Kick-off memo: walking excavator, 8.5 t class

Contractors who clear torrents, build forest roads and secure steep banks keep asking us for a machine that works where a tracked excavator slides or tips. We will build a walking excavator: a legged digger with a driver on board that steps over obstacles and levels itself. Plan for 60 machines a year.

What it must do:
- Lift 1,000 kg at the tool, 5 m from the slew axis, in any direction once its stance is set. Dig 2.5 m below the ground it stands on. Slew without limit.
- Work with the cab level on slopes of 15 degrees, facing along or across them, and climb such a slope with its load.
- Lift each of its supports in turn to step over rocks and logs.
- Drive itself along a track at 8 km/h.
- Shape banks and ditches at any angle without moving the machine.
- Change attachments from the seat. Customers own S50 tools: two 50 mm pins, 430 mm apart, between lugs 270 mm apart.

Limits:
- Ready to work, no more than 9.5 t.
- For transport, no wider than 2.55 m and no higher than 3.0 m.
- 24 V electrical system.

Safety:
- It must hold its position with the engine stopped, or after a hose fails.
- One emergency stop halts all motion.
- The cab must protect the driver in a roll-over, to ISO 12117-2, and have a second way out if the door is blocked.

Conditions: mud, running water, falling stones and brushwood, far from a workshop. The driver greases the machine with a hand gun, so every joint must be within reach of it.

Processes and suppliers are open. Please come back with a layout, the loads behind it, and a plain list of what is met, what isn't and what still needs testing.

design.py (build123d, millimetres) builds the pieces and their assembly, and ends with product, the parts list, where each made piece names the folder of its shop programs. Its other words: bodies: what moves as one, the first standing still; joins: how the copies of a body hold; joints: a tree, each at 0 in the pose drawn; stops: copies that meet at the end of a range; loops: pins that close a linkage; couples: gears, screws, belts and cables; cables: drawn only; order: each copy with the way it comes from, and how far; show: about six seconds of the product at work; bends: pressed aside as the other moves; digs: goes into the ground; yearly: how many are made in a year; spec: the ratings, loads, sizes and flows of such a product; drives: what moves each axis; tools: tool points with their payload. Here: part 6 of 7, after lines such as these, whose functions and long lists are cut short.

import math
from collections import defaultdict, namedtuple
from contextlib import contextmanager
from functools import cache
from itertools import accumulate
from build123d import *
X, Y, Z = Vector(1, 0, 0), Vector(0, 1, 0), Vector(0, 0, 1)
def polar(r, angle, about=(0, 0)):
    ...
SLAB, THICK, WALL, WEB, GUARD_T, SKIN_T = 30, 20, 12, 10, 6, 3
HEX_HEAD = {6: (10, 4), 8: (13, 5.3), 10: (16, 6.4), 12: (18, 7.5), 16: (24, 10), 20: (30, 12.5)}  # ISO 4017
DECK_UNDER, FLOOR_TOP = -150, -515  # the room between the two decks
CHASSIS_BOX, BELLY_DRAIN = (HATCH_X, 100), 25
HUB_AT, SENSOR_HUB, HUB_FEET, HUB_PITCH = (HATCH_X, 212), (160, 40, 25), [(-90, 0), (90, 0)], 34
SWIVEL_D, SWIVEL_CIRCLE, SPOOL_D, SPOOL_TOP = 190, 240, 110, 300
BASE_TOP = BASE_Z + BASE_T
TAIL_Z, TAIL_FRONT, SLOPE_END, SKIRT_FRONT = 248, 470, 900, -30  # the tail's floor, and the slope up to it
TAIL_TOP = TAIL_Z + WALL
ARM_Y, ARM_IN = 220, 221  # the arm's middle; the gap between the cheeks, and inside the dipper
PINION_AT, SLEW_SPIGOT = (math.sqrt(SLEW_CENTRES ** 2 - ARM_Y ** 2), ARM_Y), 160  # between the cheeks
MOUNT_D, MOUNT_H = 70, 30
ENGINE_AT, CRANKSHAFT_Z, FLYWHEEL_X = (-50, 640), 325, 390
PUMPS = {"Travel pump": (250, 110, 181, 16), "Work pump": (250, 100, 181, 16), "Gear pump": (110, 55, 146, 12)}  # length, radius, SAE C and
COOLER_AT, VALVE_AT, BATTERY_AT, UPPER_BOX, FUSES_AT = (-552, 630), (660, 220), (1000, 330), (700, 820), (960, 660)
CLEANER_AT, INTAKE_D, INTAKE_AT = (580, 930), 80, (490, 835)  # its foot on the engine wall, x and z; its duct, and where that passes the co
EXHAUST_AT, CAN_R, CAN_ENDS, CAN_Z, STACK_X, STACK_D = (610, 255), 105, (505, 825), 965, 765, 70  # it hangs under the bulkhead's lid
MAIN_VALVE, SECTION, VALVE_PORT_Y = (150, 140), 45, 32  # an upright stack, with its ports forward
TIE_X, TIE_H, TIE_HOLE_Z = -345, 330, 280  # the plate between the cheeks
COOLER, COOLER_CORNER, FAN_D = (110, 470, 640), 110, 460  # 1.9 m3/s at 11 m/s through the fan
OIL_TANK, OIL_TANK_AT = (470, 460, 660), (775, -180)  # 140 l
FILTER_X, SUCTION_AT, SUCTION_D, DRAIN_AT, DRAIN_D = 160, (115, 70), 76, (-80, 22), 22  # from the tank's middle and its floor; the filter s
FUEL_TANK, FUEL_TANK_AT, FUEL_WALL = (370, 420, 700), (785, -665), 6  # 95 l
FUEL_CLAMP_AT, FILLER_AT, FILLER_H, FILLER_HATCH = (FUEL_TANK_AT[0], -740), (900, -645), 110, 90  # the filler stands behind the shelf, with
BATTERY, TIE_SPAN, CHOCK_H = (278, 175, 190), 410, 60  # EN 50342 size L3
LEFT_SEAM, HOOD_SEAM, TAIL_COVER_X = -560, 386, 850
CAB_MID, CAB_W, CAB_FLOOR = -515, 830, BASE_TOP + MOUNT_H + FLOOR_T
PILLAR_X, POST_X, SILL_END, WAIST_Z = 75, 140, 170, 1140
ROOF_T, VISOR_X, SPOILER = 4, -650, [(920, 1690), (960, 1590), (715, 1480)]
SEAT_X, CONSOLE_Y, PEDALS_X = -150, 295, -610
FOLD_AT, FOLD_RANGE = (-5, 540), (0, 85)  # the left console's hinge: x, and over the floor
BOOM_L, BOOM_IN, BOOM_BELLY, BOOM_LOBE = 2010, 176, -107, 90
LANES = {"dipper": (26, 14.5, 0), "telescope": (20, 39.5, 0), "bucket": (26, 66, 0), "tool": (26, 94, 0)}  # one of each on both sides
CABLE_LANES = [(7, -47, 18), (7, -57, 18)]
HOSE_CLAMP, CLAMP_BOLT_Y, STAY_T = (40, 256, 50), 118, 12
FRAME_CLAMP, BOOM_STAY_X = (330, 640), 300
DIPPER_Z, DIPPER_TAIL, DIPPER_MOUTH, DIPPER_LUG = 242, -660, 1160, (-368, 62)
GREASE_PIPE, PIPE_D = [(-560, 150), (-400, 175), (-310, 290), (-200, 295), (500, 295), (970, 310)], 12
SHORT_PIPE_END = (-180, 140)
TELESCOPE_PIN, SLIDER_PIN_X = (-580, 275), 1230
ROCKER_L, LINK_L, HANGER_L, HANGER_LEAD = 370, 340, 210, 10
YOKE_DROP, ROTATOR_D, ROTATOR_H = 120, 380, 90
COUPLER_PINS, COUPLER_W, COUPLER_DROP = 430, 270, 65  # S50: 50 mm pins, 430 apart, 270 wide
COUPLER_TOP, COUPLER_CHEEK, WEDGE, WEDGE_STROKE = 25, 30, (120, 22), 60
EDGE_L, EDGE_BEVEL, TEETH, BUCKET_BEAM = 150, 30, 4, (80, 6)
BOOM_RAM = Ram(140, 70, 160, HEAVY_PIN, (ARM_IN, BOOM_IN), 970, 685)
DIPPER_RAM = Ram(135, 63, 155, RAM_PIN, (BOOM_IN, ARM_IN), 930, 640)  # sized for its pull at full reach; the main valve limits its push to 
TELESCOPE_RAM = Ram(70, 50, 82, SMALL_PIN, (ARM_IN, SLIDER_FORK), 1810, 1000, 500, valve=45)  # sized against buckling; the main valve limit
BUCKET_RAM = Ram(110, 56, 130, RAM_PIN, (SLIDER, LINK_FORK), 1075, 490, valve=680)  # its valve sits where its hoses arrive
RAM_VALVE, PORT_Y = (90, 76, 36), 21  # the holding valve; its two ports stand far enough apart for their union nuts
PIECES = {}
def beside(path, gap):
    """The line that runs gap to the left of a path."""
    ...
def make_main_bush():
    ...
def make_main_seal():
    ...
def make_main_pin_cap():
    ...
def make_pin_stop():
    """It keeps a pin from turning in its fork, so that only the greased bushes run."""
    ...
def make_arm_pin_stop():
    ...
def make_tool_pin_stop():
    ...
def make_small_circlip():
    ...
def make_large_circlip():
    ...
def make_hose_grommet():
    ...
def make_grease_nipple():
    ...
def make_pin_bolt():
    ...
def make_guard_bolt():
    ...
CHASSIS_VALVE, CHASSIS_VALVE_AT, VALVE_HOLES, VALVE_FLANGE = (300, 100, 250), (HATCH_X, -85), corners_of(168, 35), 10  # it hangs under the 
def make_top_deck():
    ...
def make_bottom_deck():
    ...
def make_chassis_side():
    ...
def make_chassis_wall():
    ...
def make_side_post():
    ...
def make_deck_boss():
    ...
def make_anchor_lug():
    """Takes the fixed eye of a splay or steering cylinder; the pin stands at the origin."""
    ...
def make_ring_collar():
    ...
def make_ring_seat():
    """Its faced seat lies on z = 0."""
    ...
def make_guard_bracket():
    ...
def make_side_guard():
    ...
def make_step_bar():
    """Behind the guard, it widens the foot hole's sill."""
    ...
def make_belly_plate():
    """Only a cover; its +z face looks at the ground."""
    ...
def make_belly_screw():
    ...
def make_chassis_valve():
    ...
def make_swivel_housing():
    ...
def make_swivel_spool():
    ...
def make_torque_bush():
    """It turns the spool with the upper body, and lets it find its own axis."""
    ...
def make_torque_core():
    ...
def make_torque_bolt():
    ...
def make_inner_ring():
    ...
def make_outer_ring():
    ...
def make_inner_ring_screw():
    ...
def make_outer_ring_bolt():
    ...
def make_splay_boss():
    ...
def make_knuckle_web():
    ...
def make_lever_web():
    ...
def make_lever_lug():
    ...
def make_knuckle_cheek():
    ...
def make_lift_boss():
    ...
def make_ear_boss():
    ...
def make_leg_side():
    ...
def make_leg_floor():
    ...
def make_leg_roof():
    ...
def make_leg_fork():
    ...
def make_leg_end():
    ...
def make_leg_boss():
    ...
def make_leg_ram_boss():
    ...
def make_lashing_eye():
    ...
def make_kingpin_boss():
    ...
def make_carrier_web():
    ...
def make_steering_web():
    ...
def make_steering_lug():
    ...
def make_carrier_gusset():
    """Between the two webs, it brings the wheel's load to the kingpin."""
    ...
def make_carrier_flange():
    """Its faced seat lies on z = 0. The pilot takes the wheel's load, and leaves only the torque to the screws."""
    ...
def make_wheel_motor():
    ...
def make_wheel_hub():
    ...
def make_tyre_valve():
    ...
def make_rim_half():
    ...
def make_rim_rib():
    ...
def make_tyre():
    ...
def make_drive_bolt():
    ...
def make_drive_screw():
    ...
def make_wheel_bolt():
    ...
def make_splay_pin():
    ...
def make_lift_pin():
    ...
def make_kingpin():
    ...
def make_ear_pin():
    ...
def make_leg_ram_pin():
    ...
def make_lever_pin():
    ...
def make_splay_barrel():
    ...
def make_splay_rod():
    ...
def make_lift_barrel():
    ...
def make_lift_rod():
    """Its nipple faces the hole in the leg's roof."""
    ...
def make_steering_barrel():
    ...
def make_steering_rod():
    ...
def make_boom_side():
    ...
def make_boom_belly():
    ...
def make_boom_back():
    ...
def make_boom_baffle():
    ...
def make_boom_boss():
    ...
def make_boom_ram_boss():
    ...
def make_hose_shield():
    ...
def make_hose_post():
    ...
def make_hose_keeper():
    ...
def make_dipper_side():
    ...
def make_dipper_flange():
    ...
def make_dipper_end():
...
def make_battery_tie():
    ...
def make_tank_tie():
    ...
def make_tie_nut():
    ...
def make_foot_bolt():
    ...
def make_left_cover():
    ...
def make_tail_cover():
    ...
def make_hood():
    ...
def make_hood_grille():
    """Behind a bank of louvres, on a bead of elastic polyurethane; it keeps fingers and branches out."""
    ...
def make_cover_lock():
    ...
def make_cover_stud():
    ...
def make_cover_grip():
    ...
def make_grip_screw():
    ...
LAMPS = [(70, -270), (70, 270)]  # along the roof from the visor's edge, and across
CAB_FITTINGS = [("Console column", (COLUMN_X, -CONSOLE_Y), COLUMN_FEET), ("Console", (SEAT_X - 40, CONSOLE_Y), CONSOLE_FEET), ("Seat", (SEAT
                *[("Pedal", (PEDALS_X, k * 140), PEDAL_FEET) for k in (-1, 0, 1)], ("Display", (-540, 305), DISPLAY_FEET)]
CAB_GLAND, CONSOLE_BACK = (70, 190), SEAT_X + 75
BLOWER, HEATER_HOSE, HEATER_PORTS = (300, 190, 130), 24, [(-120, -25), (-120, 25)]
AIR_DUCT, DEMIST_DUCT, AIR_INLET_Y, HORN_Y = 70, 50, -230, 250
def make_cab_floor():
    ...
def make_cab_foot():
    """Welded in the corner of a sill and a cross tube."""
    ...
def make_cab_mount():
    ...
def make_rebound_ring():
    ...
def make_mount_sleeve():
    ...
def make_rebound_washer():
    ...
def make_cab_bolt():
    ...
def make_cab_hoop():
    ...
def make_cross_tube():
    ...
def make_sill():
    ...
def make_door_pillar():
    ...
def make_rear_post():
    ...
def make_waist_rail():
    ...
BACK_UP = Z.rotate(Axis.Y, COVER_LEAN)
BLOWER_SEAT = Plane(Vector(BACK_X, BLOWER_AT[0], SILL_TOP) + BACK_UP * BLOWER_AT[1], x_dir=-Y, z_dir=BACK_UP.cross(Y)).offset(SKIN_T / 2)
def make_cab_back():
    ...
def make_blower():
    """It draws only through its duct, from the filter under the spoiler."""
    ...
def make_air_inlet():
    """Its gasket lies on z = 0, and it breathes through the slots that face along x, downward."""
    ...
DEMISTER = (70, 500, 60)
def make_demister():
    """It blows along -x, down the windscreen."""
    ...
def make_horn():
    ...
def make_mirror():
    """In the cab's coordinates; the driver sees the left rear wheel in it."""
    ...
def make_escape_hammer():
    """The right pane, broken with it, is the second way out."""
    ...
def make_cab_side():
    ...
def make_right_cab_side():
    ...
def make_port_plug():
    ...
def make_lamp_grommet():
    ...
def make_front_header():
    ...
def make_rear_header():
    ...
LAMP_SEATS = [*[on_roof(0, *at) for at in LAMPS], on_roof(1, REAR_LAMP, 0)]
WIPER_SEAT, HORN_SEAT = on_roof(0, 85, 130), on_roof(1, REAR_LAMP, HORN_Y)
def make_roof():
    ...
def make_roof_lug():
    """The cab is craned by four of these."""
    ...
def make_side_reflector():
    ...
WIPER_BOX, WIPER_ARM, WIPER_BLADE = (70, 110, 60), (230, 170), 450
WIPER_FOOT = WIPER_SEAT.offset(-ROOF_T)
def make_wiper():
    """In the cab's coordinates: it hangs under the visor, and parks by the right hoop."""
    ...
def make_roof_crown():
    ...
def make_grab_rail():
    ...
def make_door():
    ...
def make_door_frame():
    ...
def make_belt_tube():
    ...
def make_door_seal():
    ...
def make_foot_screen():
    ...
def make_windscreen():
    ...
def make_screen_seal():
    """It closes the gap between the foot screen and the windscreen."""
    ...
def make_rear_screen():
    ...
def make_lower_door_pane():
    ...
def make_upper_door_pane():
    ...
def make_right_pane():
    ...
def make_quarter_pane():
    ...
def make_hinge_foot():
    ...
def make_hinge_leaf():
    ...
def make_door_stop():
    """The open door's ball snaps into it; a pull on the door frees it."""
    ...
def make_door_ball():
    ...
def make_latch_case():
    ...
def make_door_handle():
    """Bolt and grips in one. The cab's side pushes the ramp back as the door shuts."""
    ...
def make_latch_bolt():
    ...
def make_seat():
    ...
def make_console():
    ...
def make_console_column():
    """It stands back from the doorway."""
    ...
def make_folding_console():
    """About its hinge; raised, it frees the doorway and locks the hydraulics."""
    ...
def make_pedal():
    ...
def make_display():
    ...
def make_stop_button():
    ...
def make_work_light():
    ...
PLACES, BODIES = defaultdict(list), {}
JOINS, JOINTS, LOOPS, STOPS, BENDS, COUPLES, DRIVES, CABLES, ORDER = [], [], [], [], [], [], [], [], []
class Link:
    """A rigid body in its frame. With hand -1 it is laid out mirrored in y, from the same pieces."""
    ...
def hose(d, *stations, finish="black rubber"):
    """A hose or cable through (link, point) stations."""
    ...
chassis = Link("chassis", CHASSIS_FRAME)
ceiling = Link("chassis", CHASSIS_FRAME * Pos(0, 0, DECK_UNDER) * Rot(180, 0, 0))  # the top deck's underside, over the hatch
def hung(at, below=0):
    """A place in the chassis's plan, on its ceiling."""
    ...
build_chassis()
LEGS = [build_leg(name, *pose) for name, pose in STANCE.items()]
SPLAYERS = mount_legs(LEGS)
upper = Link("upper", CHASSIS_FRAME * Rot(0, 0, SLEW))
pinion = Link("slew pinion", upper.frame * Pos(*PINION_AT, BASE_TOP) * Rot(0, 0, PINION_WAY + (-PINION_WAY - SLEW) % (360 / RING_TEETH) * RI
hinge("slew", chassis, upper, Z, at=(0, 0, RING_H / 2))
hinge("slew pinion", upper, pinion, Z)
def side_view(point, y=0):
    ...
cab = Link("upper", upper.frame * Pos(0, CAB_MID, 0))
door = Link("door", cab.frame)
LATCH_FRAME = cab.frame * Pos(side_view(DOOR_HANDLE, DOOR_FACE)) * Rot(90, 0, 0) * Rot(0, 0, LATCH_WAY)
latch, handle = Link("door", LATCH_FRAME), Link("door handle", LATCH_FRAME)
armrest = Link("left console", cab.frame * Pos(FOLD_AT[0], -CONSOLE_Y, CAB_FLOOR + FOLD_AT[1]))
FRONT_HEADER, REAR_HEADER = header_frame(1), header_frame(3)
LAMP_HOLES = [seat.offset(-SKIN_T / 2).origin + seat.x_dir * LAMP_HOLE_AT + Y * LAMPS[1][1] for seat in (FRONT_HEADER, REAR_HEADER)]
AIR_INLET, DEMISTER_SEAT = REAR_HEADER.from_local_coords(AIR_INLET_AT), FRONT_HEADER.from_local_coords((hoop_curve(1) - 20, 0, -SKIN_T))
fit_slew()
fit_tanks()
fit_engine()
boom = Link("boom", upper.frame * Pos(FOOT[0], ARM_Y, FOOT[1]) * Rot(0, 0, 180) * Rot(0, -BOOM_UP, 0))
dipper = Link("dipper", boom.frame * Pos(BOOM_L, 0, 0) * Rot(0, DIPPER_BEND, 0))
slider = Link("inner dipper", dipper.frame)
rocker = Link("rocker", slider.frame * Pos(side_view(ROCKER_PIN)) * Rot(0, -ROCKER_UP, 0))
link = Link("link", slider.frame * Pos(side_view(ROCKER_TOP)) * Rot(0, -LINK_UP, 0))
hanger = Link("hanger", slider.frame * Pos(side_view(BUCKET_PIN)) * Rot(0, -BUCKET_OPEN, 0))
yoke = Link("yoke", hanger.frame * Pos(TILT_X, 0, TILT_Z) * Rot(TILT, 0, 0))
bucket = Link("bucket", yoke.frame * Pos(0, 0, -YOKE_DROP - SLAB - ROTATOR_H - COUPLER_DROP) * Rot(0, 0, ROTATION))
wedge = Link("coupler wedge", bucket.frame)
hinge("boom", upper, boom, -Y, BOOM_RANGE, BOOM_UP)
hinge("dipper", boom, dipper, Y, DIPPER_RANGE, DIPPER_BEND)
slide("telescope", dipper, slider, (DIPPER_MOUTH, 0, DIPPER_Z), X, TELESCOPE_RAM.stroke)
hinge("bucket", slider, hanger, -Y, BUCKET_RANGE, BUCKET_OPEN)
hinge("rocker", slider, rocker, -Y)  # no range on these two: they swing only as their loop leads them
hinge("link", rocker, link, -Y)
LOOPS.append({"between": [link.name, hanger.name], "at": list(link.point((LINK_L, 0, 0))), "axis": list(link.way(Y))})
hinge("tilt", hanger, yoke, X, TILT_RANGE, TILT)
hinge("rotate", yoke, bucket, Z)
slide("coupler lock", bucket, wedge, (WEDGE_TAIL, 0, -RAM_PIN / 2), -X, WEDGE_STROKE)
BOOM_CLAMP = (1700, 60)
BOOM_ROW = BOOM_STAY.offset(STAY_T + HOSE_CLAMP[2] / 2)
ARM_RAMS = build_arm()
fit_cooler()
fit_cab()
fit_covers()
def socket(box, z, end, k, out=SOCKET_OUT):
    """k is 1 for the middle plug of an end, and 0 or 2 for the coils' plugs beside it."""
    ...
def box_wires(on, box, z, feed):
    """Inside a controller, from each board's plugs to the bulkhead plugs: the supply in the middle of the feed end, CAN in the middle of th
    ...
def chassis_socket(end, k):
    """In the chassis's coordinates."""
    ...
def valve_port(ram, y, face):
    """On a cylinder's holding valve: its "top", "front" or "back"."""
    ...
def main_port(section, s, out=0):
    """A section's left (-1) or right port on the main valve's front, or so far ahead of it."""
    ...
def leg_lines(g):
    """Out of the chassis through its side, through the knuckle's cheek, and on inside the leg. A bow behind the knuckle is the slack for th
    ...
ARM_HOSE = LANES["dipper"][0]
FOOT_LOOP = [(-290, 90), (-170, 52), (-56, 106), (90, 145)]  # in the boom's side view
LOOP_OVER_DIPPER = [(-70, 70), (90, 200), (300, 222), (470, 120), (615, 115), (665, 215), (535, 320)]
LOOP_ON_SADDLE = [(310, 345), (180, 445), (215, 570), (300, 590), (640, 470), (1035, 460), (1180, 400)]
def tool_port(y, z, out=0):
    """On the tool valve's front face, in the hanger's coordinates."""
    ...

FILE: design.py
def foot_loop(y, up=0):
    """From the frame's clamp to the boom's. With the boom up, a hose hangs in a loop between the cheeks; lowering the boom draws that out, and leaves over 100 mm with the boom right down."""
    (x, z), half = FRAME_CLAMP, HOSE_CLAMP[0] / 2 + 5
    return [*[(upper, (along, ARM_Y - y, z + up - sag)) for along, sag in ((x + half + 25, 0), (x + half, 0), (x - half, 0), (PINION_AT[0], 18))],
            *[(boom, side_view(at, y)) for at in beside(FOOT_LOOP, up)], *[(boom, BOOM_ROW.from_local_coords((along, y, up))) for along in (-half - 30, -half, half, half + 30)]]


def arm_hose(section, s, *stations):
    """From the main valve round the boom's foot, and on through the stations."""
    d, y, _ = LANES[section]
    port = main_port(section, -s)
    spread = Vector(TAIL_FRONT - 5, ARM_Y - s * (y + (8 if section == "tool" else 0)), (port.Z + FRAME_CLAMP[1]) / 2)
    hose(d, *[(upper, at) for at in (port, main_port(section, -s, 30), spread)], *foot_loop(s * y), *stations)


def arm_lines(s):
    """On each side two hoses rise behind the shield, and loop from the outer to the inner dipper."""
    for section, low, high in (("bucket", 114, 140), ("tool", 143, 172)):
        stations = [*[(boom, side_view(at, s * low)) for at in ((520, 212), (680, 135), (950, 75), (1450, 75), (BOOM_CLAMP[0], BOOM_CLAMP[1] + 30))], (boom, (BOOM_L - 140, s * (high + 12), 125)),
                    *[(dipper, side_view(at, s * high)) for at in LOOP_OVER_DIPPER]]
        if section == "tool":
            stations += [*[(slider, side_view(at, s * (high - 4))) for at in LOOP_ON_SADDLE], (rocker, (ROCKER_L * 0.6, s * 195, 95)), (rocker, (ROCKER_L + 45, s * 190, 85)), (link, (25, s * 140, 150)), (link, (130, s * 100, 185)), (link, (310, s * 75, 150)),
                         tool_port(s * 35, 135, 60), tool_port(s * 22, 48, 65), tool_port(s * 22, 30)]
        else:
            stations += [*[(slider, side_view(at, s * high)) for at in LOOP_ON_SADDLE[:3]], (slider, (345, s * 141, 592)), (slider, (470, s * 110, 575)), (ARM_RAMS["bucket"], (520, s * 52, BUCKET_RAM.tube / 2 + 25)),
                         (ARM_RAMS["bucket"], valve_port(BUCKET_RAM, s * PORT_Y, "back"))]
        arm_hose(section, s, *stations)
    port = Vector(TELESCOPE_PIN[0] + TELESCOPE_RAM.valve - RAM_VALVE[0] / 2, s * PORT_Y, TELESCOPE_PIN[1] - TELESCOPE_RAM.tube / 2 - 20)
    arm_hose("telescope", s, *[(boom, (x, s * y, z)) for x, y, z in ((620, 40, 260), (1080, 56, 232), (1585, 58, 150), (1800, 58, 125), (1930, 58, 112))],  # close round the dipper's pin, so that folding draws on no more hose
             *[(dipper, (x, s * y, z)) for x, y, z in ((-112, 62, 30), (-175, 70, 92), (-275, 86, 55), (DIPPER_LUG[0], 95, 0), (-450, 95, 28), (-570, 80, 65), (-710, 45, 110), (-735, 28, 175))],
             (dipper, port - X * 75), (ARM_RAMS["telescope"], valve_port(TELESCOPE_RAM, -s * PORT_Y, "back")))
    arm_hose("dipper", s, (boom, (520, s * 15, 280)), (boom, (690, s * 18, 440)), (ARM_RAMS["dipper"], (30, s * PORT_Y, DIPPER_RAM.tube / 2 + 24)), (ARM_RAMS["dipper"], valve_port(DIPPER_RAM, s * PORT_Y, "back")))
    reach = BOOM_RAM.tube / 2 + 20  # the boom cylinder's hoses wrap its eye, and unwind as the boom goes down
    hose(ARM_HOSE, *[(upper, at) for at in (main_port("boom", -s), main_port("boom", -s, 40))],
         *[(upper, (x, ARM_Y - s * y, z)) for x, y, z in ((420, 62, 440), (280, 90, 462), (130, 88, 462), (-10, 70, 385), (-130, 30, 240), (-250, 17, 250), (TIE_X, 16, TIE_HOLE_Z), (-440, 18, 250))],
         *[(ARM_RAMS["boom"], side_view(polar(reach, angle), -s * PORT_Y)) for angle in (180, 135, 90)], (ARM_RAMS["boom"], valve_port(BOOM_RAM, -s * PORT_Y, "back")))
    side = ARM_IN / 2 + WEB + 8
    for k, pipe in ((1, GREASE_PIPE), (-1, [GREASE_PIPE[0], SHORT_PIPE_END])):  # the grease pipes, to the slider's side and to its lower edge
        block, *run, end = (side_view(at, s * side) for at in pipe)
        block += Z * k * (PIPE_D + 1) / 2
        hose(PIPE_D, *[(dipper, p) for p in (block + X * 15, block + X * 50, *run, end - X * 45, end + Vector(-8, -s * 1, 0), end - Y * s * 10)])


def upper_hose(d, *points, **more):
    """A point without a link lies on the upper body."""
    hose(d, *[p if isinstance(p, tuple) and isinstance(p[0], Link) else (upper, p) for p in points], **more)


def supply_lines():
    axis, work, travel = BASE_TOP + MOUNT_H + CRANKSHAFT_Z, *(ENGINE_AT[1] - PUMPS[piece][1] for piece in ("Work pump", "Travel pump"))
    filter_at, valve_side = Vector(OIL_TANK_AT[0] + FILTER_X, OIL_TANK_AT[1], TANK_TOP + 45), VALVE_AT[1] + MAIN_VALVE[1] / 2
    elbow = SUCTION_PORT.from_local_coords((ELBOW_UP, 0, ELBOW_OUT)) + Vector(*OIL_TANK_AT, TAIL_TOP + GUARD_T)
    upper_hose(2 * ELBOW_R, elbow, elbow + Vector(0, 4, 75), (893, 185, 570), (900, 320, 590), (888, 425, 560), (815, 480, axis + 30), (790, work, axis + 20))  # suction, 1 m/s; the three pumps share it
    inlet = TAIL_TOP + section_z("inlet")
    upper_hose(36, (710, work, axis), (VALVE_AT[0] + 10, WALL_Y + 20, inlet), (VALVE_AT[0], valve_side + 50, inlet), (VALVE_AT[0], valve_side, inlet))  # pressure
    upper_hose(10, (VALVE_AT[0] + 55, valve_side, inlet), (VALVE_AT[0] + 42, WALL_Y, 500), (715, 480, 565), (735, ENGINE_AT[1] - 50, 590))  # load sensing
    outlet, to_filter = Vector(VALVE_AT[0] + MAIN_VALVE[0] / 2, VALVE_AT[1] - 20, inlet), lambda out: FILTER_INLET.offset(out).origin + filter_at - Z * 45
    upper_hose(46, outlet, outlet + Vector(50, -12, 22), (815, 125, 620), (835, 92, 760), (872, 98, 905), (862, 45, 992), to_filter(55), to_filter(0))  # return, round the heat shield
    chassis_valve = lambda y, z: (chassis, (CHASSIS_VALVE_AT[0] - CHASSIS_VALVE[0] / 2, CHASSIS_VALVE_AT[1] + y, z))
    for k in (-1, 1):
        upper_hose(30, (490 + k * 26, travel, axis - 30), (470 + k * 22, 470, axis), (405 + k * 18, 450, 610), (385 + k * 18, 445, 760), (410 + k * 19, WALL_Y, 818), (385 + k * 20, 220, 830), (330 + k * 20, 30, 740 - k * 10), (110, k * 24, 560), (5, k * 26, 400), (0, k * 26, SPOOL_TOP))  # travel
        upper_hose(ARM_HOSE, main_port("slew", k), main_port("slew", k, 40), (420, ARM_Y + k * 35, 535), (PINION_AT[0] + 145, ARM_Y + k * 35, BASE_TOP + 400), (PINION_AT[0] + 105, ARM_Y + k * 35, BASE_TOP + 400))  # slew
        hose(26, (chassis, (*polar(SWIVEL_D / 2, k * 15 - 20), -310)), (chassis, (150, k * 24 - 62, -315)), chassis_valve(k * 24, -320))
        hose(16, tool_port(58 + k * 10, 28), tool_port(85 + k * 10, 18, 70), tool_port(130 + k * 10, -60, 120), *[(yoke, (WORM_X + x, 170 + k * 12, z)) for x, z in ((100, -140), (85, -183), (39, -190))])  # rotator
        hose(10, tool_port(k * 7 - 58, 17), tool_port(k * 7 - 70, 5, 70), (yoke, (360, k * 7 - 170, -60)), (yoke, (255, k * 7 - 235, -175)), (yoke, (*polar(ROTATOR_D / 2, k * 3 - 48), -195)))  # the coupler's lock, to the rotator's rotary joint
    for d, x, y in ((10, 6, -11), (10, 6, 11), (6, -12, 0)):  # from there and from its slip ring on to the coupler's lock and its sensor
        hose(d, *[(bucket, at) for at in ((x, y, COUPLER_DROP + ROTATOR_PORTS), (x, y, COUPLER_DROP - COUPLER_TOP), (x + 40, y * 1.3, x - 6), (115, y * 1.5, -8))])
    for d, section, s, z in ((22, "legs", -1, 255), (22, "legs", 1, 205), (12, "pilot", -1, 165)):  # the legs' pressure and return, and the wheel brakes' release, through the rotary joint
        port = main_port(section, s)
        upper_hose(d, port, main_port(section, s, 30), (470, 165 + 25 * s, port.Z + 8), (385, 45 + 15 * s, port.Z + 8), (200, 5 * s, z + 15), (SPOOL_D / 2 + 45, 0, z), (SPOOL_D / 2, 0, z))
    for d, k in ((22, -1), (12, 0), (22, 1)):
        hose(d, (chassis, (*polar(SWIVEL_D / 2, k * 20 - 20), -370)), (chassis, (150, k * 32 - 62, -375)), chassis_valve(k * 32, -380))
    upper_hose(12, main_port("pilot", 1), main_port("pilot", 1, 30), (450, 255, 305), (310, 230, 385), (PINION_AT[0] + 90, ARM_Y, BASE_TOP + 295))  # the slew brake's release, from a pilot valve of its own
    core, front = COOLER_AT[0] + COOLER[0] / 2, ENGINE_AT[0] - 280
    fan = Vector(core + 85, COOLER_AT[1], BASE_TOP + FAN_Z)
    upper_hose(45, (front, ENGINE_AT[1], 800), (-440, 630, 835), (-535, 615, 820), (*COOLER_AT, BASE_TOP + COOLER[2]))  # coolant, hot
    upper_hose(45, (front, 725, 400), (-380, 760, 330), (-420, 810, 215), (core, 825, 175))  # coolant, cooled
    outside = lambda z: [(600, 893, z + 20), (300, 893, z), (-200, 893, z)]
    upper_hose(20, (895, ENGINE_AT[1] + 49, axis), (870, 760, 440), (760, 870, 410), *outside(370), (-370, 830, 400), (-415, 730, 435), fan + Y * 45)  # to the fan's motor
    upper_hose(20, fan - Y * 45, (-422, 500, 400), (-428, 445, 280), (-450, 428, 205), (core, 425, 185))  # on to the oil cooler
    upper_hose(20, (core, 825, 640), (-440, 835, 610), (-340, 895, 470), *reversed(outside(397)), (780, 885, 445), (935, 760, 450), (985, 600, 570), (985, 400, 740), (985, 160, 940), filter_at + Vector(45, 160, 15), filter_at + Vector(*polar(62, 60), 10))  # and back to the tank
    upper_hose(70, (CLEANER_AT[0] - 170, HOOD_SEAM + 125, CLEANER_AT[1] - 60), (195, 490, 815))  # intake
    snout, baffle = Vector(CLEANER_AT[0] - 130, HOOD_SEAM + 245, CLEANER_AT[1] - 20), Vector(COOLER_AT[0] - COOLER[0] / 2, *INTAKE_AT)
    upper_hose(INTAKE_D, snout, snout - X * 80, (-150, 600, 930), (-400, 505, 875), baffle + X * 60, baffle, baffle - X * 30)  # outside air to the cleaner
    for k, port in zip((-1, 1), HEATER_PORTS):  # coolant to the cab's heater
        at, back = BLOWER_SEAT.from_local_coords(port) + Y * CAB_MID, -BLOWER_SEAT.z_dir
        upper_hose(HEATER_HOSE, at, at + back * 35, (452 + 5 * k, -125, 800 + 25 * k), (400 + 8 * k, -35, 850 + 18 * k), (275 + 15 * k, 110, 850 + 12 * k), (HEATER_HOLE[0] + 14 * k, 290, 775), (HEATER_HOLE[0] + 14 * k, WALL_Y, HEATER_HOLE[1]),
                   (300 + 14 * k, 500, 745), (285 + 10 * k, 610 + 20 * k, 725), (ENGINE_AT[0] + 280, 640 + 22 * k, 725))
    upper_hose(60, (140, 475, 857), (180, 465, 905), (270, 440, 920), (PIPE_HOLE[0], WALL_Y, PIPE_HOLE[1]), (385, 290, CAN_Z - 10), (TAIL_FRONT - 10, EXHAUST_AT[1], CAN_Z), (CAN_ENDS[0], EXHAUST_AT[1], CAN_Z), finish="stainless steel")  # exhaust, lagged
    upper_hose(10, (FILLER_AT[0] - 30, FILLER_AT[1], TAIL_TOP + FUEL_TANK[2] + 30), (760, -630, 1005), (620, -560, 1010), (510, -200, 980), (512, -40, 790), (470, 60, 745), (440, 220, 765), (462, 340, 770), (468, WALL_Y, 775), (420, 560, 715), (300, 800, 720), (80, 805, 550))  # fuel


def power_wiring():
    posts = [Vector(BATTERY_AT[0] + i * (BATTERY[0] - 56) / 2, BATTERY_AT[1] + j * BATTERY[1] / 2 + BATTERY[1] / 2 - 30, TAIL_TOP + BATTERY[2] + 18) for j in (-1, 1) for i in (-1, 1)]
    fuses, box = Vector(*FUSES_AT, TAIL_TOP + 70), lambda end, k: socket(UPPER_BOX, TAIL_TOP, end, k)
    earth = {name: Vector(*at, (TAIL_TOP if name == "battery" else BASE_TOP) + HEX_HEAD[12][1]) for name, at in EARTH_BOLTS.items()}
    block = Vector(ENGINE_AT[0] + 260, ENGINE_AT[1] - 115, BASE_TOP + MOUNT_H + 140)
    upper_hose(12, posts[1], (posts[1] + posts[2]) / 2 + Z * 30, posts[2])  # the batteries in series
    upper_hose(12, posts[0], posts[0] + Vector(-38, 10, 8), posts[0] + Vector(-38, 70, -30), earth["battery"] + Vector(18, 5, 100), earth["battery"] + Z * 40, earth["battery"])  # to the frame
    upper_hose(12, block, block + Vector(5, -45, -12), block + Vector(70, -70, -50), earth["engine"] + Z * 45, earth["engine"])  # the engine's earth strap, slack for its mounts
    upper_hose(12, posts[3], posts[3] + Vector(-20, 80, 15), fuses + X * 30)
    along_floor = lambda y, k: [fuses + Vector(-30, y, 0), fuses + Vector(-70, y - 30, 25), (800, 560 + 16 * k, 330)]
    upper_hose(12, *along_floor(0, 0), (470, 440, 330), (330, 405, 400), (240, 395, 470), (180, ENGINE_AT[1] - 213, BASE_TOP + MOUNT_H + 330))  # starter and alternator
    upper_hose(10, fuses + Y * 40, fuses + Vector(15, 75, 30), (985, 780, 330), box(1, 1) + X * 35, box(1, 1))
    box_wires(upper, UPPER_BOX, TAIL_TOP, 1)
    for k, way in enumerate(([box(-1, 0), box(-1, 0) - X * 40, (450, 640, 300), (560, 460, 330)], [box(-1, 2), box(-1, 2) - X * 40, (435, 780, 285), (440, 630, 285), (570, 450, 315)],
                             [box(1, 0), box(1, 0) + Vector(30, -15, 0), (880, 720, 310), (700, 480, 340)])):
        upper_hose(10, *way, (VALVE_AT[0] - 25 + 14 * k, WALL_Y, 425), (VALVE_AT[0] - 55, VALVE_AT[1] + MAIN_VALVE[1] / 2, 440 - 30 * k))  # main valve's coils
    upper_hose(10, box(1, 2), box(1, 2) + Vector(35, 0, 10), (880, 820, 480), (640, 700, 640), (490, 660, 610))  # travel pump's control
    can = lambda k: [box(-1, 1), box(-1, 1) - X * 40, (410, 860, 420 + 10 * k), (410 + 9 * k, 700, 680)]
    supply = lambda k: [*along_floor(-12 * k, k), (640, 500 - 12 * k, 350), (560, 470 - 12 * k, 470), (490, 490 - 12 * k, 660)]
    engine = Vector(100, ENGINE_AT[1] + 158, BASE_TOP + MOUNT_H + 610)
    upper_hose(7, *can(0)[:-1], (330, 850, 660), engine + Vector(50, 45, -5), engine)
    upper_hose(8, *supply(-1), (420, 600, 710), (280, 830, 740), engine + Vector(30, 50, 0), engine - X * 20)
    floor = Vector(CAB_GLAND[0], CAB_MID + CAB_GLAND[1], CAB_FLOOR)
    for d, source, k in ((7, can, -1), (12, supply, 1)):  # CAN, and beside it the supply with the stop's loop
        beside_it, through_wall = Vector(6 * k, 0, 0), lambda n: [*source(n), (482 + 8 * k, 440, 735 + 10 * n), (440 + 8 * k, WALL_Y, 744 + 13 * n)]
        upper_hose(d, *through_wall(1), *[Vector(at) + beside_it for at in ((410, 200, 750), (400, 20, 660), (330, -55, 300), (270, -130, 150))], (200, -210 - 6 * k, 130),
                   *[floor + Vector(x, y + 6 * k, z) for x, y, z in ((55, 20, -21), (14, 4, -14), (-4, -2, 10), (-40, -2, 45))], (cab, (-20, CONSOLE_Y - 50 + 8 * k, CAB_FLOOR + 95)), (cab, (CONSOLE_BACK, CONSOLE_Y - 20 + 8 * k, CAB_FLOOR + 100)))
        upper_hose(d, *through_wall(2), *[Vector(at) + beside_it for at in ((395, 200, 735), (350, 20, 660), (110, 0, 450), (45, 0, 350), (38, 0, SPOOL_TOP))])  # to the slip ring
        upper_hose(7, *through_wall(3), (432, 300 - 5 * k, 700), *foot_loop(*CABLE_LANES[k < 0][1:]), *[(boom, (x, y + 4 * k, z)) for x, y, z in ((620, -70, 245), (1080, -78, 230), (1585, -80, 150), (BOOM_L - 140, -150, 160))],
                   *[(dipper, (x, -186 + 4 * k, z + 20)) for x, z in LOOP_OVER_DIPPER], *[(slider, (x, -184 + 4 * k, z + 20)) for x, z in LOOP_ON_SADDLE], (rocker, (ROCKER_L * 0.6, -198 + 4 * k, 118)), (rocker, (ROCKER_L + 58, -190 + 4 * k, 104)),
                   *[(link, (x, y + 4 * k, z)) for x, y, z in ((15, -135, 172), (130, -60, 208), (330, -45, 150))], tool_port(6 * k - 58, 110, 45), tool_port(6 * k - 58, 52, 35), tool_port(6 * k - 58, 42))  # the arm's sensors, and the tool valve
    hose(6, tool_port(-74, 30), tool_port(-88, 15, 70), (yoke, (365, -192, -55)), (yoke, (240, -260, -175)), (yoke, (*polar(ROTATOR_D / 2, -58), -195)))  # the rotator's and the lock's sensors
    box_wires(ceiling, hung(CHASSIS_BOX), 0, -1)
    feed, bus = chassis_socket(-1, 1), chassis_socket(1, 1)
    hose(12, *[(chassis, at) for at in ((*polar(SWIVEL_D / 2, 60), -230), (80, 115, -215), feed - X * 45, feed)])
    hose(7, *[(chassis, at) for at in ((*polar(SWIVEL_D / 2, 60), -260), (130, 120, -255), (540, 110, -245), bus + Vector(45, 5, -25), bus + X * 25, bus)])
    hub = lambda end, out: Vector(HUB_AT[0] + end * (SENSOR_HUB[0] / 2 + out), HUB_AT[1], DECK_UNDER - SENSOR_HUB[2] + 6)
    hose(8, *[(chassis, at) for at in ((*polar(SWIVEL_D / 2, 75), -200), (70, 170, -190), hub(-1, 60), hub(-1, 0))])  # the sensors' supply
    hose(7, *[(chassis, at) for at in (bus, bus + Vector(30, 10, 0), bus + Vector(42, 70, 6), hub(1, 90), hub(1, 0))])  # and their CAN
    for end in (-1, 1):
        for k in (0, 2):  # six coils each
            plug, face = chassis_socket(end, k), Vector(CHASSIS_VALVE_AT[0] + end * CHASSIS_VALVE[0] / 2, CHASSIS_VALVE_AT[1] + 15 * (1 - k), -240 + 15 * k)
            hose(10, *[(chassis, at) for at in (plug, plug + Vector(end * 35, -12, -6), (plug.X + end * (52 - 6 * k), -10, face.Z), face + X * end * 45, face)])


def cab_wiring():
    """From the right console to the other controls, the seat, the blower, the wiper, the horn and the lights; and the air's ducts."""
    wire = lambda *points: hose(7, *[(cab, p) for p in points])
    low, (x, y), lamp_y = CAB_FLOOR + 25, CAB_FITTINGS[-1][1], LAMPS[1][1]
    wire((CONSOLE_BACK, CONSOLE_Y - 40, low + 110), (10, 215, low + 100), *[(65, across, low + 40) for across in (120, 0, -150)], (20, 60 - CONSOLE_Y, low + 125), (FOLD_AT[0], 35 - CONSOLE_Y, low + 170))
    wire((CONSOLE_BACK - 230, CONSOLE_Y, low), (x + 100, y, low), (x + 25, y, low + 20))  # display and stop button
    for k in (-1, 0, 1):
        wire((x + 25, y - 8 * k, low + 40), (x + 75, y - 20, low + 10), (PEDALS_X + 150 - 8 * k, 190, low - 15), (PEDALS_X + 125 - 8 * k, 140 * k + 25, low - 15), (PEDALS_X + 65, 140 * k, low - 10))
    wire((CONSOLE_BACK, CONSOLE_Y - 30, low + 30), (CONSOLE_BACK + 40, CONSOLE_Y - 45, low + 30), (-20, 205, low + 50), (-20, 160, low + 60))  # the seat
    width, height, depth = BLOWER
    blower = BLOWER_SEAT.from_local_coords((0, -height / 2, 50))
    wire((CONSOLE_BACK, CONSOLE_Y, low + 180), (60, 260, low + 230), blower - BACK_UP * 120, blower)
    lamps, horn = [seat.origin - seat.z_dir * 30 for seat in LAMP_SEATS], HORN_SEAT.offset(-ROOF_T - 38).origin
    front, rear = ([at + seat.z_dir * out for out in (-25, 0, 20)] for at, seat in zip(LAMP_HOLES, (FRONT_HEADER, REAR_HEADER)))
    for way, across in ((-1, 343), (1, 333)):
        riser = [(CONSOLE_BACK, CONSOLE_Y + 20 + 10 * way, 300), (20, 320, 330), *[(PILLAR_X + 8 * way, across, z) for z in (480, 700, 900, 1100, 1300, 1450)]]
        if way < 0:
            wire(*riser, (20, 310, 1590), (-250, lamp_y, 1585), (-380, lamp_y, 1575), *front, lamps[1] + X * 24)
        else:
            wire(*riser, (150, 310, 1610), (430, lamp_y, 1620), (520, lamp_y, 1630), *rear, horn + Vector(-90, 0, 0), horn - X * 44)
    wire(horn - Y * 45, lamps[2] + Y * 55)
    wiper = WIPER_FOOT.offset(-26).origin
    wire(lamps[1] - Y * 55, wiper + Y * WIPER_BOX[1] / 2)
    wire(wiper - Y * WIPER_BOX[1] / 2, lamps[0] + Y * 55)
    side, top = (lambda out: BLOWER_SEAT.from_local_coords((width / 2 + out, 0, depth / 2))), (lambda out: BLOWER_SEAT.from_local_coords((-95, height / 2 + out, depth / 2)))
    hose(AIR_DUCT, *[(cab, p) for p in (AIR_INLET, AIR_INLET - REAR_HEADER.z_dir * 70, (630, -305, 1535), (692, -317, 1390), (735, -317, 1260), (690, -317, 1158), (520, -314, 1155), (435, -300, 1105), (375, -220, 950), side(130) + Z * 40, side(0))])
    nozzle = DEMISTER_SEAT - FRONT_HEADER.z_dir * DEMISTER[2] + Y * 190
    hose(DEMIST_DUCT, *[(cab, p) for p in (top(0), top(80), (270, 305, 1055), (130, 298, 1110), (85, 296, 1250), (85, 292, 1460), (45, 225, 1585), (-120, 190, 1602), (-290, 190, 1570), nozzle - FRONT_HEADER.z_dir * 50, nozzle)])


for g in LEGS:
    leg_lines(g)
for s in (-1, 1):
    arm_lines(s)
supply_lines()
power_wiring()
cab_wiring()

if __name__ == "__main__":
    assembly = Compound(children=[
        *[at * make_main_bush() for at in PLACES["Main bush"]],  # Main bush
        *[at * make_main_seal() for at in PLACES["Main seal"]],  # Main seal
        *[at * make_main_pin_cap() for at in PLACES["Main pin cap"]],  # Main pin cap
        *[at * make_pin_stop() for at in PLACES["Pin stop"]],  # Pin stop
        *[at * make_arm_pin_stop() for at in PLACES["Arm pin stop"]],  # Arm pin stop
        *[at * make_tool_pin_stop() for at in PLACES["Tool pin stop"]],  # Tool pin stop
        *[at * make_small_circlip() for at in PLACES["Small circlip"]],  # Small circlip
        *[at * make_large_circlip() for at in PLACES["Large circlip"]],  # Large circlip
        *[at * make_hose_grommet() for at in PLACES["Hose grommet"]],  # Hose grommet
        *[at * make_grease_nipple() for at in PLACES["Grease nipple"]],  # Grease nipple
        *[at * make_pin_bolt() for at in PLACES["Pin bolt"]],  # Pin bolt
        *[at * make_guard_bolt() for at in PLACES["Guard bolt"]],  # Guard bolt
        PLACES["Top deck"][0] * make_top_deck(),  # Top deck-1
        PLACES["Bottom deck"][0] * make_bottom_deck(),  # Bottom deck-1
        *[at * make_chassis_side() for at in PLACES["Chassis side"]],  # Chassis side
        *[at * make_chassis_wall() for at in PLACES["Chassis wall"]],  # Chassis wall
        *[at * make_side_post() for at in PLACES["Side post"]],  # Side post
        *[at * make_deck_boss() for at in PLACES["Deck boss"]],  # Deck boss
        *[at * make_anchor_lug() for at in PLACES["Anchor lug"]],  # Anchor lug
        PLACES["Ring collar"][0] * make_ring_collar(),  # Ring collar-1
        PLACES["Ring seat"][0] * make_ring_seat(),  # Ring seat-1
        *[at * make_guard_bracket() for at in PLACES["Guard bracket"]],  # Guard bracket
        *[at * make_side_guard() for at in PLACES["Side guard"]],  # Side guard
        *[at * make_step_bar() for at in PLACES["Step bar"]],  # Step bar
        PLACES["Belly plate"][0] * make_belly_plate(),  # Belly plate-1
        *[at * make_belly_screw() for at in PLACES["Belly screw"]],  # Belly screw
        PLACES["Chassis valve"][0] * make_chassis_valve(),  # Chassis valve-1
        PLACES["Swivel housing"][0] * make_swivel_housing(),  # Swivel housing-1
        PLACES["Swivel spool"][0] * make_swivel_spool(),  # Swivel spool-1
        PLACES["Torque bush"][0] * make_torque_bush(),  # Torque bush-1
        PLACES["Torque core"][0] * make_torque_core(),  # Torque core-1
        PLACES["Torque bolt"][0] * make_torque_bolt(),  # Torque bolt-1
        PLACES["Inner ring"][0] * make_inner_ring(),  # Inner ring-1
        PLACES["Outer ring"][0] * make_outer_ring(),  # Outer ring-1
        *[at * make_inner_ring_screw() for at in PLACES["Inner ring screw"]],  # Inner ring screw
        *[at * make_outer_ring_bolt() for at in PLACES["Outer ring bolt"]],  # Outer ring bolt
        *[at * make_splay_boss() for at in PLACES["Splay boss"]],  # Splay boss
        *[at * make_knuckle_web() for at in PLACES["Knuckle web"]],  # Knuckle web
        *[at * make_lever_web() for at in PLACES["Lever web"]],  # Lever web
        *[at * make_lever_lug() for at in PLACES["Lever lug"]],  # Lever lug
        *[at * make_knuckle_cheek() for at in PLACES["Knuckle cheek"]],  # Knuckle cheek
        *[at * make_lift_boss() for at in PLACES["Lift boss"]],  # Lift boss

        *[at * make_ear_boss() for at in PLACES["Ear boss"]],  # Ear boss
        *[at * make_leg_side() for at in PLACES["Leg side"]],  # Leg side
        *[at * make_leg_floor() for at in PLACES["Leg floor"]],  # Leg floor
        *[at * make_leg_roof() for at in PLACES["Leg roof"]],  # Leg roof
        *[at * make_leg_fork() for at in PLACES["Leg fork"]],  # Leg fork
        *[at * make_leg_end() for at in PLACES["Leg end"]],  # Leg end
        *[at * make_leg_boss() for at in PLACES["Leg boss"]],  # Leg boss
        *[at * make_leg_ram_boss() for at in PLACES["Leg ram boss"]],  # Leg ram boss
        *[at * make_lashing_eye() for at in PLACES["Lashing eye"]],  # Lashing eye
        *[at * make_kingpin_boss() for at in PLACES["Kingpin boss"]],  # Kingpin boss
        *[at * make_carrier_web() for at in PLACES["Carrier web"]],  # Carrier web
        *[at * make_steering_web() for at in PLACES["Steering web"]],  # Steering web
        *[at * make_steering_lug() for at in PLACES["Steering lug"]],  # Steering lug
        *[at * make_carrier_gusset() for at in PLACES["Carrier gusset"]],  # Carrier gusset
        *[at * make_carrier_flange() for at in PLACES["Carrier flange"]],  # Carrier flange
        *[at * make_wheel_motor() for at in PLACES["Wheel motor"]],  # Wheel motor
        *[at * make_wheel_hub() for at in PLACES["Wheel hub"]],  # Wheel hub
        *[at * make_tyre_valve() for at in PLACES["Tyre valve"]],  # Tyre valve
        *[at * make_rim_half() for at in PLACES["Rim half"]],  # Rim half
        *[at * make_rim_rib() for at in PLACES["Rim rib"]],  # Rim rib
        *[at * make_tyre() for at in PLACES["Tyre"]],  # Tyre
        *[at * make_drive_bolt() for at in PLACES["Drive bolt"]],  # Drive bolt
        *[at * make_drive_screw() for at in PLACES["Drive screw"]],  # Drive screw
        *[at * make_wheel_bolt() for at in PLACES["Wheel bolt"]],  # Wheel bolt
        *[at * make_splay_pin() for at in PLACES["Splay pin"]],  # Splay pin
        *[at * make_lift_pin() for at in PLACES["Lift pin"]],  # Lift pin
        *[at * make_kingpin() for at in PLACES["Kingpin"]],  # Kingpin
        *[at * make_ear_pin() for at in PLACES["Ear pin"]],  # Ear pin
        *[at * make_leg_ram_pin() for at in PLACES["Leg ram pin"]],  # Leg ram pin
        *[at * make_lever_pin() for at in PLACES["Lever pin"]],  # Lever pin
        *[at * make_splay_barrel() for at in PLACES["Splay barrel"]],  # Splay barrel
        *[at * make_splay_rod() for at in PLACES["Splay rod"]],  # Splay rod
        *[at * make_lift_barrel() for at in PLACES["Lift barrel"]],  # Lift barrel
        *[at * make_lift_rod() for at in PLACES["Lift rod"]],  # Lift rod
        *[at * make_steering_barrel() for at in PLACES["Steering barrel"]],  # Steering barrel
        *[at * make_steering_rod() for at in PLACES["Steering rod"]],  # Steering rod
        *[at * make_boom_side() for at in PLACES["Boom side"]],  # Boom side
        PLACES["Boom belly"][0] * make_boom_belly(),  # Boom belly-1
        PLACES["Boom back"][0] * make_boom_back(),  # Boom back-1
        PLACES["Boom baffle"][0] * make_boom_baffle(),  # Boom baffle-1
        *[at * make_boom_boss() for at in PLACES["Boom boss"]],  # Boom boss
        *[at * make_boom_ram_boss() for at in PLACES["Boom ram boss"]],  # Boom ram boss
        *[at * make_hose_shield() for at in PLACES["Hose shield"]],  # Hose shield
        *[at * make_hose_post() for at in PLACES["Hose post"]],  # Hose post
        *[at * make_hose_keeper() for at in PLACES["Hose keeper"]],  # Hose keeper
        *[at * make_dipper_side() for at in PLACES["Dipper side"]],  # Dipper side
        *[at * make_dipper_flange() for at in PLACES["Dipper flange"]],  # Dipper flange
        PLACES["Dipper end"][0] * make_dipper_end(),  # Dipper end-1
        PLACES["End cover"][0] * make_end_cover(),  # End cover-1
        *[at * make_arm_boss() for at in PLACES["Arm boss"]],  # Arm boss
        *[at * make_long_ram_boss() for at in PLACES["Long ram boss"]],  # Long ram boss
        *[at * make_telescope_boss() for at in PLACES["Telescope boss"]],  # Telescope boss
        *[at * make_mouth_pad() for at in PLACES["Mouth pad"]],  # Mouth pad
        *[at * make_tail_pad() for at in PLACES["Tail pad"]],  # Tail pad
        *[at * make_pad_shim() for at in PLACES["Pad shim"]],  # Pad shim
        *[at * make_flange_pad() for at in PLACES["Flange pad"]],  # Flange pad
        *[at * make_flange_shim() for at in PLACES["Flange shim"]],  # Flange shim
        *[at * make_pad_key() for at in PLACES["Pad key"]],  # Pad key
        *[at * make_side_plug() for at in PLACES["Side plug"]],  # Side plug
        *[at * make_flange_plug() for at in PLACES["Flange plug"]],  # Flange plug
        *[at * make_grease_block() for at in PLACES["Grease block"]],  # Grease block
        PLACES["Slider boss"][0] * make_slider_boss(),  # Slider boss-1
        *[at * make_slider_flange() for at in PLACES["Slider flange"]],  # Slider flange
        *[at * make_slider_web() for at in PLACES["Slider web"]],  # Slider web
        *[at * make_saddle_side() for at in PLACES["Saddle side"]],  # Saddle side
        PLACES["Saddle lid"][0] * make_saddle_lid(),  # Saddle lid-1
        PLACES["Saddle floor"][0] * make_saddle_floor(),  # Saddle floor-1
        PLACES["Nose top"][0] * make_nose_top(),  # Nose top-1
        PLACES["Nose bottom"][0] * make_nose_bottom(),  # Nose bottom-1
        *[at * make_nose_boss() for at in PLACES["Nose boss"]],  # Nose boss
        *[at * make_linkage_bush() for at in PLACES["Linkage bush"]],  # Linkage bush
        *[at * make_linkage_seal() for at in PLACES["Linkage seal"]],  # Linkage seal
        *[at * make_eye_wiper() for at in PLACES["Eye wiper"]],  # Eye wiper
        *[at * make_linkage_boss() for at in PLACES["Linkage boss"]],  # Linkage boss
        *[at * make_rocker() for at in PLACES["Rocker"]],  # Rocker
        *[at * make_link_side() for at in PLACES["Link side"]],  # Link side
        PLACES["Link boss"][0] * make_link_boss(),  # Link boss-1
        *[at * make_link_eye() for at in PLACES["Link eye"]],  # Link eye
        *[at * make_hanger_cheek() for at in PLACES["Hanger cheek"]],  # Hanger cheek
        PLACES["Tilt housing"][0] * make_tilt_housing(),  # Tilt housing-1
        PLACES["Tilt shaft"][0] * make_tilt_shaft(),  # Tilt shaft-1
        PLACES["Tool valve"][0] * make_tool_valve(),  # Tool valve-1
        *[at * make_yoke_ear() for at in PLACES["Yoke ear"]],  # Yoke ear
        *[at * make_tilt_shim() for at in PLACES["Tilt shim"]],  # Tilt shim
        *[at * make_tilt_hub() for at in PLACES["Tilt hub"]],  # Tilt hub
        *[at * make_tilt_screw() for at in PLACES["Tilt screw"]],  # Tilt screw
        PLACES["Yoke plate"][0] * make_yoke_plate(),  # Yoke plate-1
        PLACES["Rotator case"][0] * make_rotator_case(),  # Rotator case-1
        PLACES["Rotator ring"][0] * make_rotator_ring(),  # Rotator ring-1
        *[at * make_rotator_bolt() for at in PLACES["Rotator bolt"]],  # Rotator bolt
        PLACES["Coupler body"][0] * make_coupler_body(),  # Coupler body-1
        PLACES["Coupler wedge"][0] * make_coupler_wedge(),  # Coupler wedge-1
        PLACES["Bucket shell"][0] * make_bucket_shell(),  # Bucket shell-1
        *[at * make_bucket_side() for at in PLACES["Bucket side"]],  # Bucket side
        *[at * make_bucket_beam() for at in PLACES["Bucket beam"]],  # Bucket beam
        PLACES["Cutting edge"][0] * make_cutting_edge(),  # Cutting edge-1
        *[at * make_tooth() for at in PLACES["Tooth"]],  # Tooth
        PLACES["Bucket top"][0] * make_bucket_top(),  # Bucket top-1
        *[at * make_bucket_gusset() for at in PLACES["Bucket gusset"]],  # Bucket gusset
        *[at * make_bucket_lug() for at in PLACES["Bucket lug"]],  # Bucket lug
        *[at * make_ram_pin_cap() for at in PLACES["Ram pin cap"]],  # Ram pin cap
        *[at * make_heavy_pin_cap() for at in PLACES["Heavy pin cap"]],  # Heavy pin cap
        *[at * make_arm_pin() for at in PLACES["Arm pin"]],  # Arm pin
        PLACES["Foot ram pin"][0] * make_foot_ram_pin(),  # Foot ram pin-1
        PLACES["Boom ram pin"][0] * make_boom_ram_pin(),  # Boom ram pin-1
        PLACES["Hump pin"][0] * make_hump_pin(),  # Hump pin-1
        PLACES["Long ram pin"][0] * make_long_ram_pin(),  # Long ram pin-1
        PLACES["Saddle pin"][0] * make_saddle_pin(),  # Saddle pin-1
        PLACES["Telescope pin"][0] * make_telescope_pin(),  # Telescope pin-1
        PLACES["Slider pin"][0] * make_slider_pin(),  # Slider pin-1
        *[at * make_linkage_pin() for at in PLACES["Linkage pin"]],  # Linkage pin
        *[at * make_coupler_pin() for at in PLACES["Coupler pin"]],  # Coupler pin
        PLACES["Boom barrel"][0] * make_boom_barrel(),  # Boom barrel-1
        PLACES["Boom rod"][0] * make_boom_rod(),  # Boom rod-1
        PLACES["Dipper barrel"][0] * make_dipper_barrel(),  # Dipper barrel-1
        PLACES["Dipper rod"][0] * make_dipper_rod(),  # Dipper rod-1
        PLACES["Telescope barrel"][0] * make_telescope_barrel(),  # Telescope barrel-1
        PLACES["Telescope rod"][0] * make_telescope_rod(),  # Telescope rod-1
        PLACES["Bucket barrel"][0] * make_bucket_barrel(),  # Bucket barrel-1
        PLACES["Bucket rod"][0] * make_bucket_rod(),  # Bucket rod-1
        *[at * make_pad_bolt() for at in PLACES["Pad bolt"]],  # Pad bolt
        *[at * make_plug_bolt() for at in PLACES["Plug bolt"]],  # Plug bolt
        *[at * make_controller_box() for at in PLACES["Controller box"]],  # Controller box
        *[at * make_controller_lid() for at in PLACES["Controller lid"]],  # Controller lid
        *[at * make_driver_board() for at in PLACES["Driver board"]],  # Driver board
        PLACES["Sensor hub"][0] * make_sensor_hub(),  # Sensor hub-1
        *[at * make_board_screw() for at in PLACES["Board screw"]],  # Board screw
        *[at * make_box_screw() for at in PLACES["Box screw"]],  # Box screw
        PLACES["Base plate"][0] * make_base_plate(),  # Base plate-1
        PLACES["Ring plate"][0] * make_ring_plate(),  # Ring plate-1
        PLACES["Hatch plug"][0] * make_hatch_plug(),  # Hatch plug-1
        *[at * make_boom_cheek() for at in PLACES["Boom cheek"]],  # Boom cheek
        *[at * make_foot_boss() for at in PLACES["Foot boss"]],  # Foot boss
        *[at * make_foot_ram_boss() for at in PLACES["Foot ram boss"]],  # Foot ram boss
        PLACES["Cheek tie"][0] * make_cheek_tie(),  # Cheek tie-1
        PLACES["Tail beam"][0] * make_tail_beam(),  # Tail beam-1
        PLACES["Tail slope"][0] * make_tail_slope(),  # Tail slope-1
        PLACES["Tail floor"][0] * make_tail_floor(),  # Tail floor-1
        *[at * make_skirt() for at in PLACES["Skirt"]],  # Skirt
        PLACES["Hood post"][0] * make_hood_post(),  # Hood post-1
        *[at * make_tail_post() for at in PLACES["Tail post"]],  # Tail post
        PLACES["Engine wall"][0] * make_engine_wall(),  # Engine wall-1
        *[at * make_hood_rest() for at in PLACES["Hood rest"]],  # Hood rest
        PLACES["Tail bulkhead"][0] * make_tail_bulkhead(),  # Tail bulkhead-1
        PLACES["Heat shield"][0] * make_heat_shield(),  # Heat shield-1
        PLACES["Wall stay"][0] * make_wall_stay(),  # Wall stay-1
        PLACES["Boom stay"][0] * make_boom_stay(),  # Boom stay-1
        *[at * make_hose_clamp() for at in PLACES["Hose clamp"]],  # Hose clamp
        *[at * make_clamp_bolt() for at in PLACES["Clamp bolt"]],  # Clamp bolt
        PLACES["Slew gearbox"][0] * make_slew_gearbox(),  # Slew gearbox-1
        *[at * make_slew_dowel() for at in PLACES["Slew dowel"]],  # Slew dowel
        PLACES["Slew pinion"][0] * make_slew_pinion(),  # Slew pinion-1
        *[at * make_mount() for at in PLACES["Mount"]],  # Mount
        PLACES["Engine"][0] * make_engine(),  # Engine-1
        PLACES["Travel pump"][0] * make_travel_pump(),  # Travel pump-1
        PLACES["Work pump"][0] * make_work_pump(),  # Work pump-1
        PLACES["Gear pump"][0] * make_gear_pump(),  # Gear pump-1
        PLACES["Cooler"][0] * make_cooler(),  # Cooler-1
        PLACES["Cooler baffle"][0] * make_cooler_baffle(),  # Cooler baffle-1
        PLACES["Air cleaner"][0] * make_air_cleaner(),  # Air cleaner-1
        PLACES["Exhaust"][0] * make_exhaust(),  # Exhaust-1
        PLACES["Main valve"][0] * make_main_valve(),  # Main valve-1
        PLACES["Tank floor"][0] * make_tank_floor(),  # Tank floor-1
        PLACES["Tank wall"][0] * make_tank_wall(),  # Tank wall-1
        PLACES["Port wall"][0] * make_port_wall(),  # Port wall-1
        PLACES["Suction elbow"][0] * make_suction_elbow(),  # Suction elbow-1
        PLACES["Drain socket"][0] * make_drain_socket(),  # Drain socket-1
        PLACES["Cover bearer"][0] * make_cover_bearer(),  # Cover bearer-1
        PLACES["Tank lid"][0] * make_tank_lid(),  # Tank lid-1
        PLACES["Oil filter"][0] * make_oil_filter(),  # Oil filter-1
        PLACES["Fuel tank"][0] * make_fuel_tank(),  # Fuel tank-1
        PLACES["Filler grommet"][0] * make_filler_grommet(),  # Filler grommet-1
        PLACES["Fuel filler"][0] * make_fuel_filler(),  # Fuel filler-1
        *[at * make_battery() for at in PLACES["Battery"]],  # Battery
        PLACES["Fuse box"][0] * make_fuse_box(),  # Fuse box-1
        *[at * make_chock() for at in PLACES["Chock"]],  # Chock
        *[at * make_clamp_bar() for at in PLACES["Clamp bar"]],  # Clamp bar
        *[at * make_battery_tie() for at in PLACES["Battery tie"]],  # Battery tie
        *[at * make_tank_tie() for at in PLACES["Tank tie"]],  # Tank tie
        *[at * make_tie_nut() for at in PLACES["Tie nut"]],  # Tie nut
        *[at * make_foot_bolt() for at in PLACES["Foot bolt"]],  # Foot bolt
        PLACES["Left cover"][0] * make_left_cover(),  # Left cover-1
        PLACES["Tail cover"][0] * make_tail_cover(),  # Tail cover-1
        PLACES["Hood"][0] * make_hood(),  # Hood-1
        *[at * make_hood_grille() for at in PLACES["Hood grille"]],  # Hood grille
        *[at * make_cover_lock() for at in PLACES["Cover lock"]],  # Cover lock
        *[at * make_cover_stud() for at in PLACES["Cover stud"]],  # Cover stud
        PLACES["Cover grip"][0] * make_cover_grip(),  # Cover grip-1
        PLACES["Grip screw"][0] * make_grip_screw(),  # Grip screw-1
        PLACES["Cab floor"][0] * make_cab_floor(),  # Cab floor-1
        *[at * make_cab_foot() for at in PLACES["Cab foot"]],  # Cab foot
        *[at * make_cab_mount() for at in PLACES["Cab mount"]],  # Cab mount
        *[at * make_rebound_ring() for at in PLACES["Rebound ring"]],  # Rebound ring
        *[at * make_mount_sleeve() for at in PLACES["Mount sleeve"]],  # Mount sleeve
        *[at * make_rebound_washer() for at in PLACES["Rebound washer"]],  # Rebound washer
        *[at * make_cab_bolt() for at in PLACES["Cab bolt"]],  # Cab bolt
        *[at * make_cab_hoop() for at in PLACES["Cab hoop"]],  # Cab hoop
        *[at * make_cross_tube() for at in PLACES["Cross tube"]],  # Cross tube
        *[at * make_sill() for at in PLACES["Sill"]],  # Sill
        *[at * make_door_pillar() for at in PLACES["Door pillar"]],  # Door pillar
        *[at * make_rear_post() for at in PLACES["Rear post"]],  # Rear post
        *[at * make_waist_rail() for at in PLACES["Waist rail"]],  # Waist rail
        PLACES["Cab back"][0] * make_cab_back(),  # Cab back-1
        PLACES["Blower"][0] * make_blower(),  # Blower-1
        PLACES["Air inlet"][0] * make_air_inlet(),  # Air inlet-1
        PLACES["Demister"][0] * make_demister(),  # Demister-1
        PLACES["Horn"][0] * make_horn(),  # Horn-1
        PLACES["Mirror"][0] * make_mirror(),  # Mirror-1
        PLACES["Escape hammer"][0] * make_escape_hammer(),  # Escape hammer-1
        PLACES["Cab side"][0] * make_cab_side(),  # Cab side-1
        PLACES["Right cab side"][0] * make_right_cab_side(),  # Right cab side-1
        PLACES["Port plug"][0] * make_port_plug(),  # Port plug-1
        *[at * make_lamp_grommet() for at in PLACES["Lamp grommet"]],  # Lamp grommet
        PLACES["Front header"][0] * make_front_header(),  # Front header-1
        PLACES["Rear header"][0] * make_rear_header(),  # Rear header-1
        PLACES["Roof"][0] * make_roof(),  # Roof-1
        *[at * make_roof_lug() for at in PLACES["Roof lug"]],  # Roof lug
        PLACES["Side reflector"][0] * make_side_reflector(),  # Side reflector-1
        PLACES["Wiper"][0] * make_wiper(),  # Wiper-1
        PLACES["Roof crown"][0] * make_roof_crown(),  # Roof crown-1
        PLACES["Grab rail"][0] * make_grab_rail(),  # Grab rail-1
        PLACES["Door"][0] * make_door(),  # Door-1
        PLACES["Door frame"][0] * make_door_frame(),  # Door frame-1
        PLACES["Belt tube"][0] * make_belt_tube(),  # Belt tube-1
        PLACES["Door seal"][0] * make_door_seal(),  # Door seal-1
        PLACES["Foot screen"][0] * make_foot_screen(),  # Foot screen-1
        PLACES["Windscreen"][0] * make_windscreen(),  # Windscreen-1
        PLACES["Screen seal"][0] * make_screen_seal(),  # Screen seal-1
        PLACES["Rear screen"][0] * make_rear_screen(),  # Rear screen-1
        PLACES["Lower door pane"][0] * make_lower_door_pane(),  # Lower door pane-1
        PLACES["Upper door pane"][0] * make_upper_door_pane(),  # Upper door pane-1
        PLACES["Right pane"][0] * make_right_pane(),  # Right pane-1
        *[at * make_quarter_pane() for at in PLACES["Quarter pane"]],  # Quarter pane
        *[at * make_hinge_foot() for at in PLACES["Hinge foot"]],  # Hinge foot
        *[at * make_hinge_leaf() for at in PLACES["Hinge leaf"]],  # Hinge leaf
        PLACES["Door stop"][0] * make_door_stop(),  # Door stop-1
        PLACES["Door ball"][0] * make_door_ball(),  # Door ball-1
        PLACES["Latch case"][0] * make_latch_case(),  # Latch case-1
        PLACES["Door handle"][0] * make_door_handle(),  # Door handle-1
        *[at * make_latch_bolt() for at in PLACES["Latch bolt"]],  # Latch bolt
        PLACES["Seat"][0] * make_seat(),  # Seat-1
        PLACES["Console"][0] * make_console(),  # Console-1
        PLACES["Console column"][0] * make_console_column(),  # Console column-1
        PLACES["Folding console"][0] * make_folding_console(),  # Folding console-1
        *[at * make_pedal() for at in PLACES["Pedal"]],  # Pedal
        PLACES["Display"][0] * make_display(),  # Display-1
        PLACES["Stop button"][0] * make_stop_button(),  # Stop button-1
        *[at * make_work_light() for at in PLACES["Work light"]],  # Work light
    ])

def show(*steps):
    _, *poses = accumulate((move for _, move in steps), lambda pose, move: pose | move, initial={d["joint"]: 0 for d in DRIVES})
    return [{"move": pose, "seconds": seconds} for (seconds, _), pose in zip(steps, poses)]


product = {
    "name": "Walking excavator",
    "yearly": 60,
    "pieces": PIECES,
    "bodies": BODIES,
    "joins": JOINS,
    "joints": JOINTS,
    "stops": STOPS,
    "bends": BENDS,
    "loops": LOOPS,
    "couples": COUPLES,
    "drives": DRIVES,
    # To the side, the full payload at full reach needs the legs splayed; tucked in on this slope, the machine would tip.
    "tools": [{"on": "Cutting edge-1", "at": list(bucket.point(side_view(tuple(LIP + LIP_WAY * EDGE_L)))), "payload_kg": 1000}],
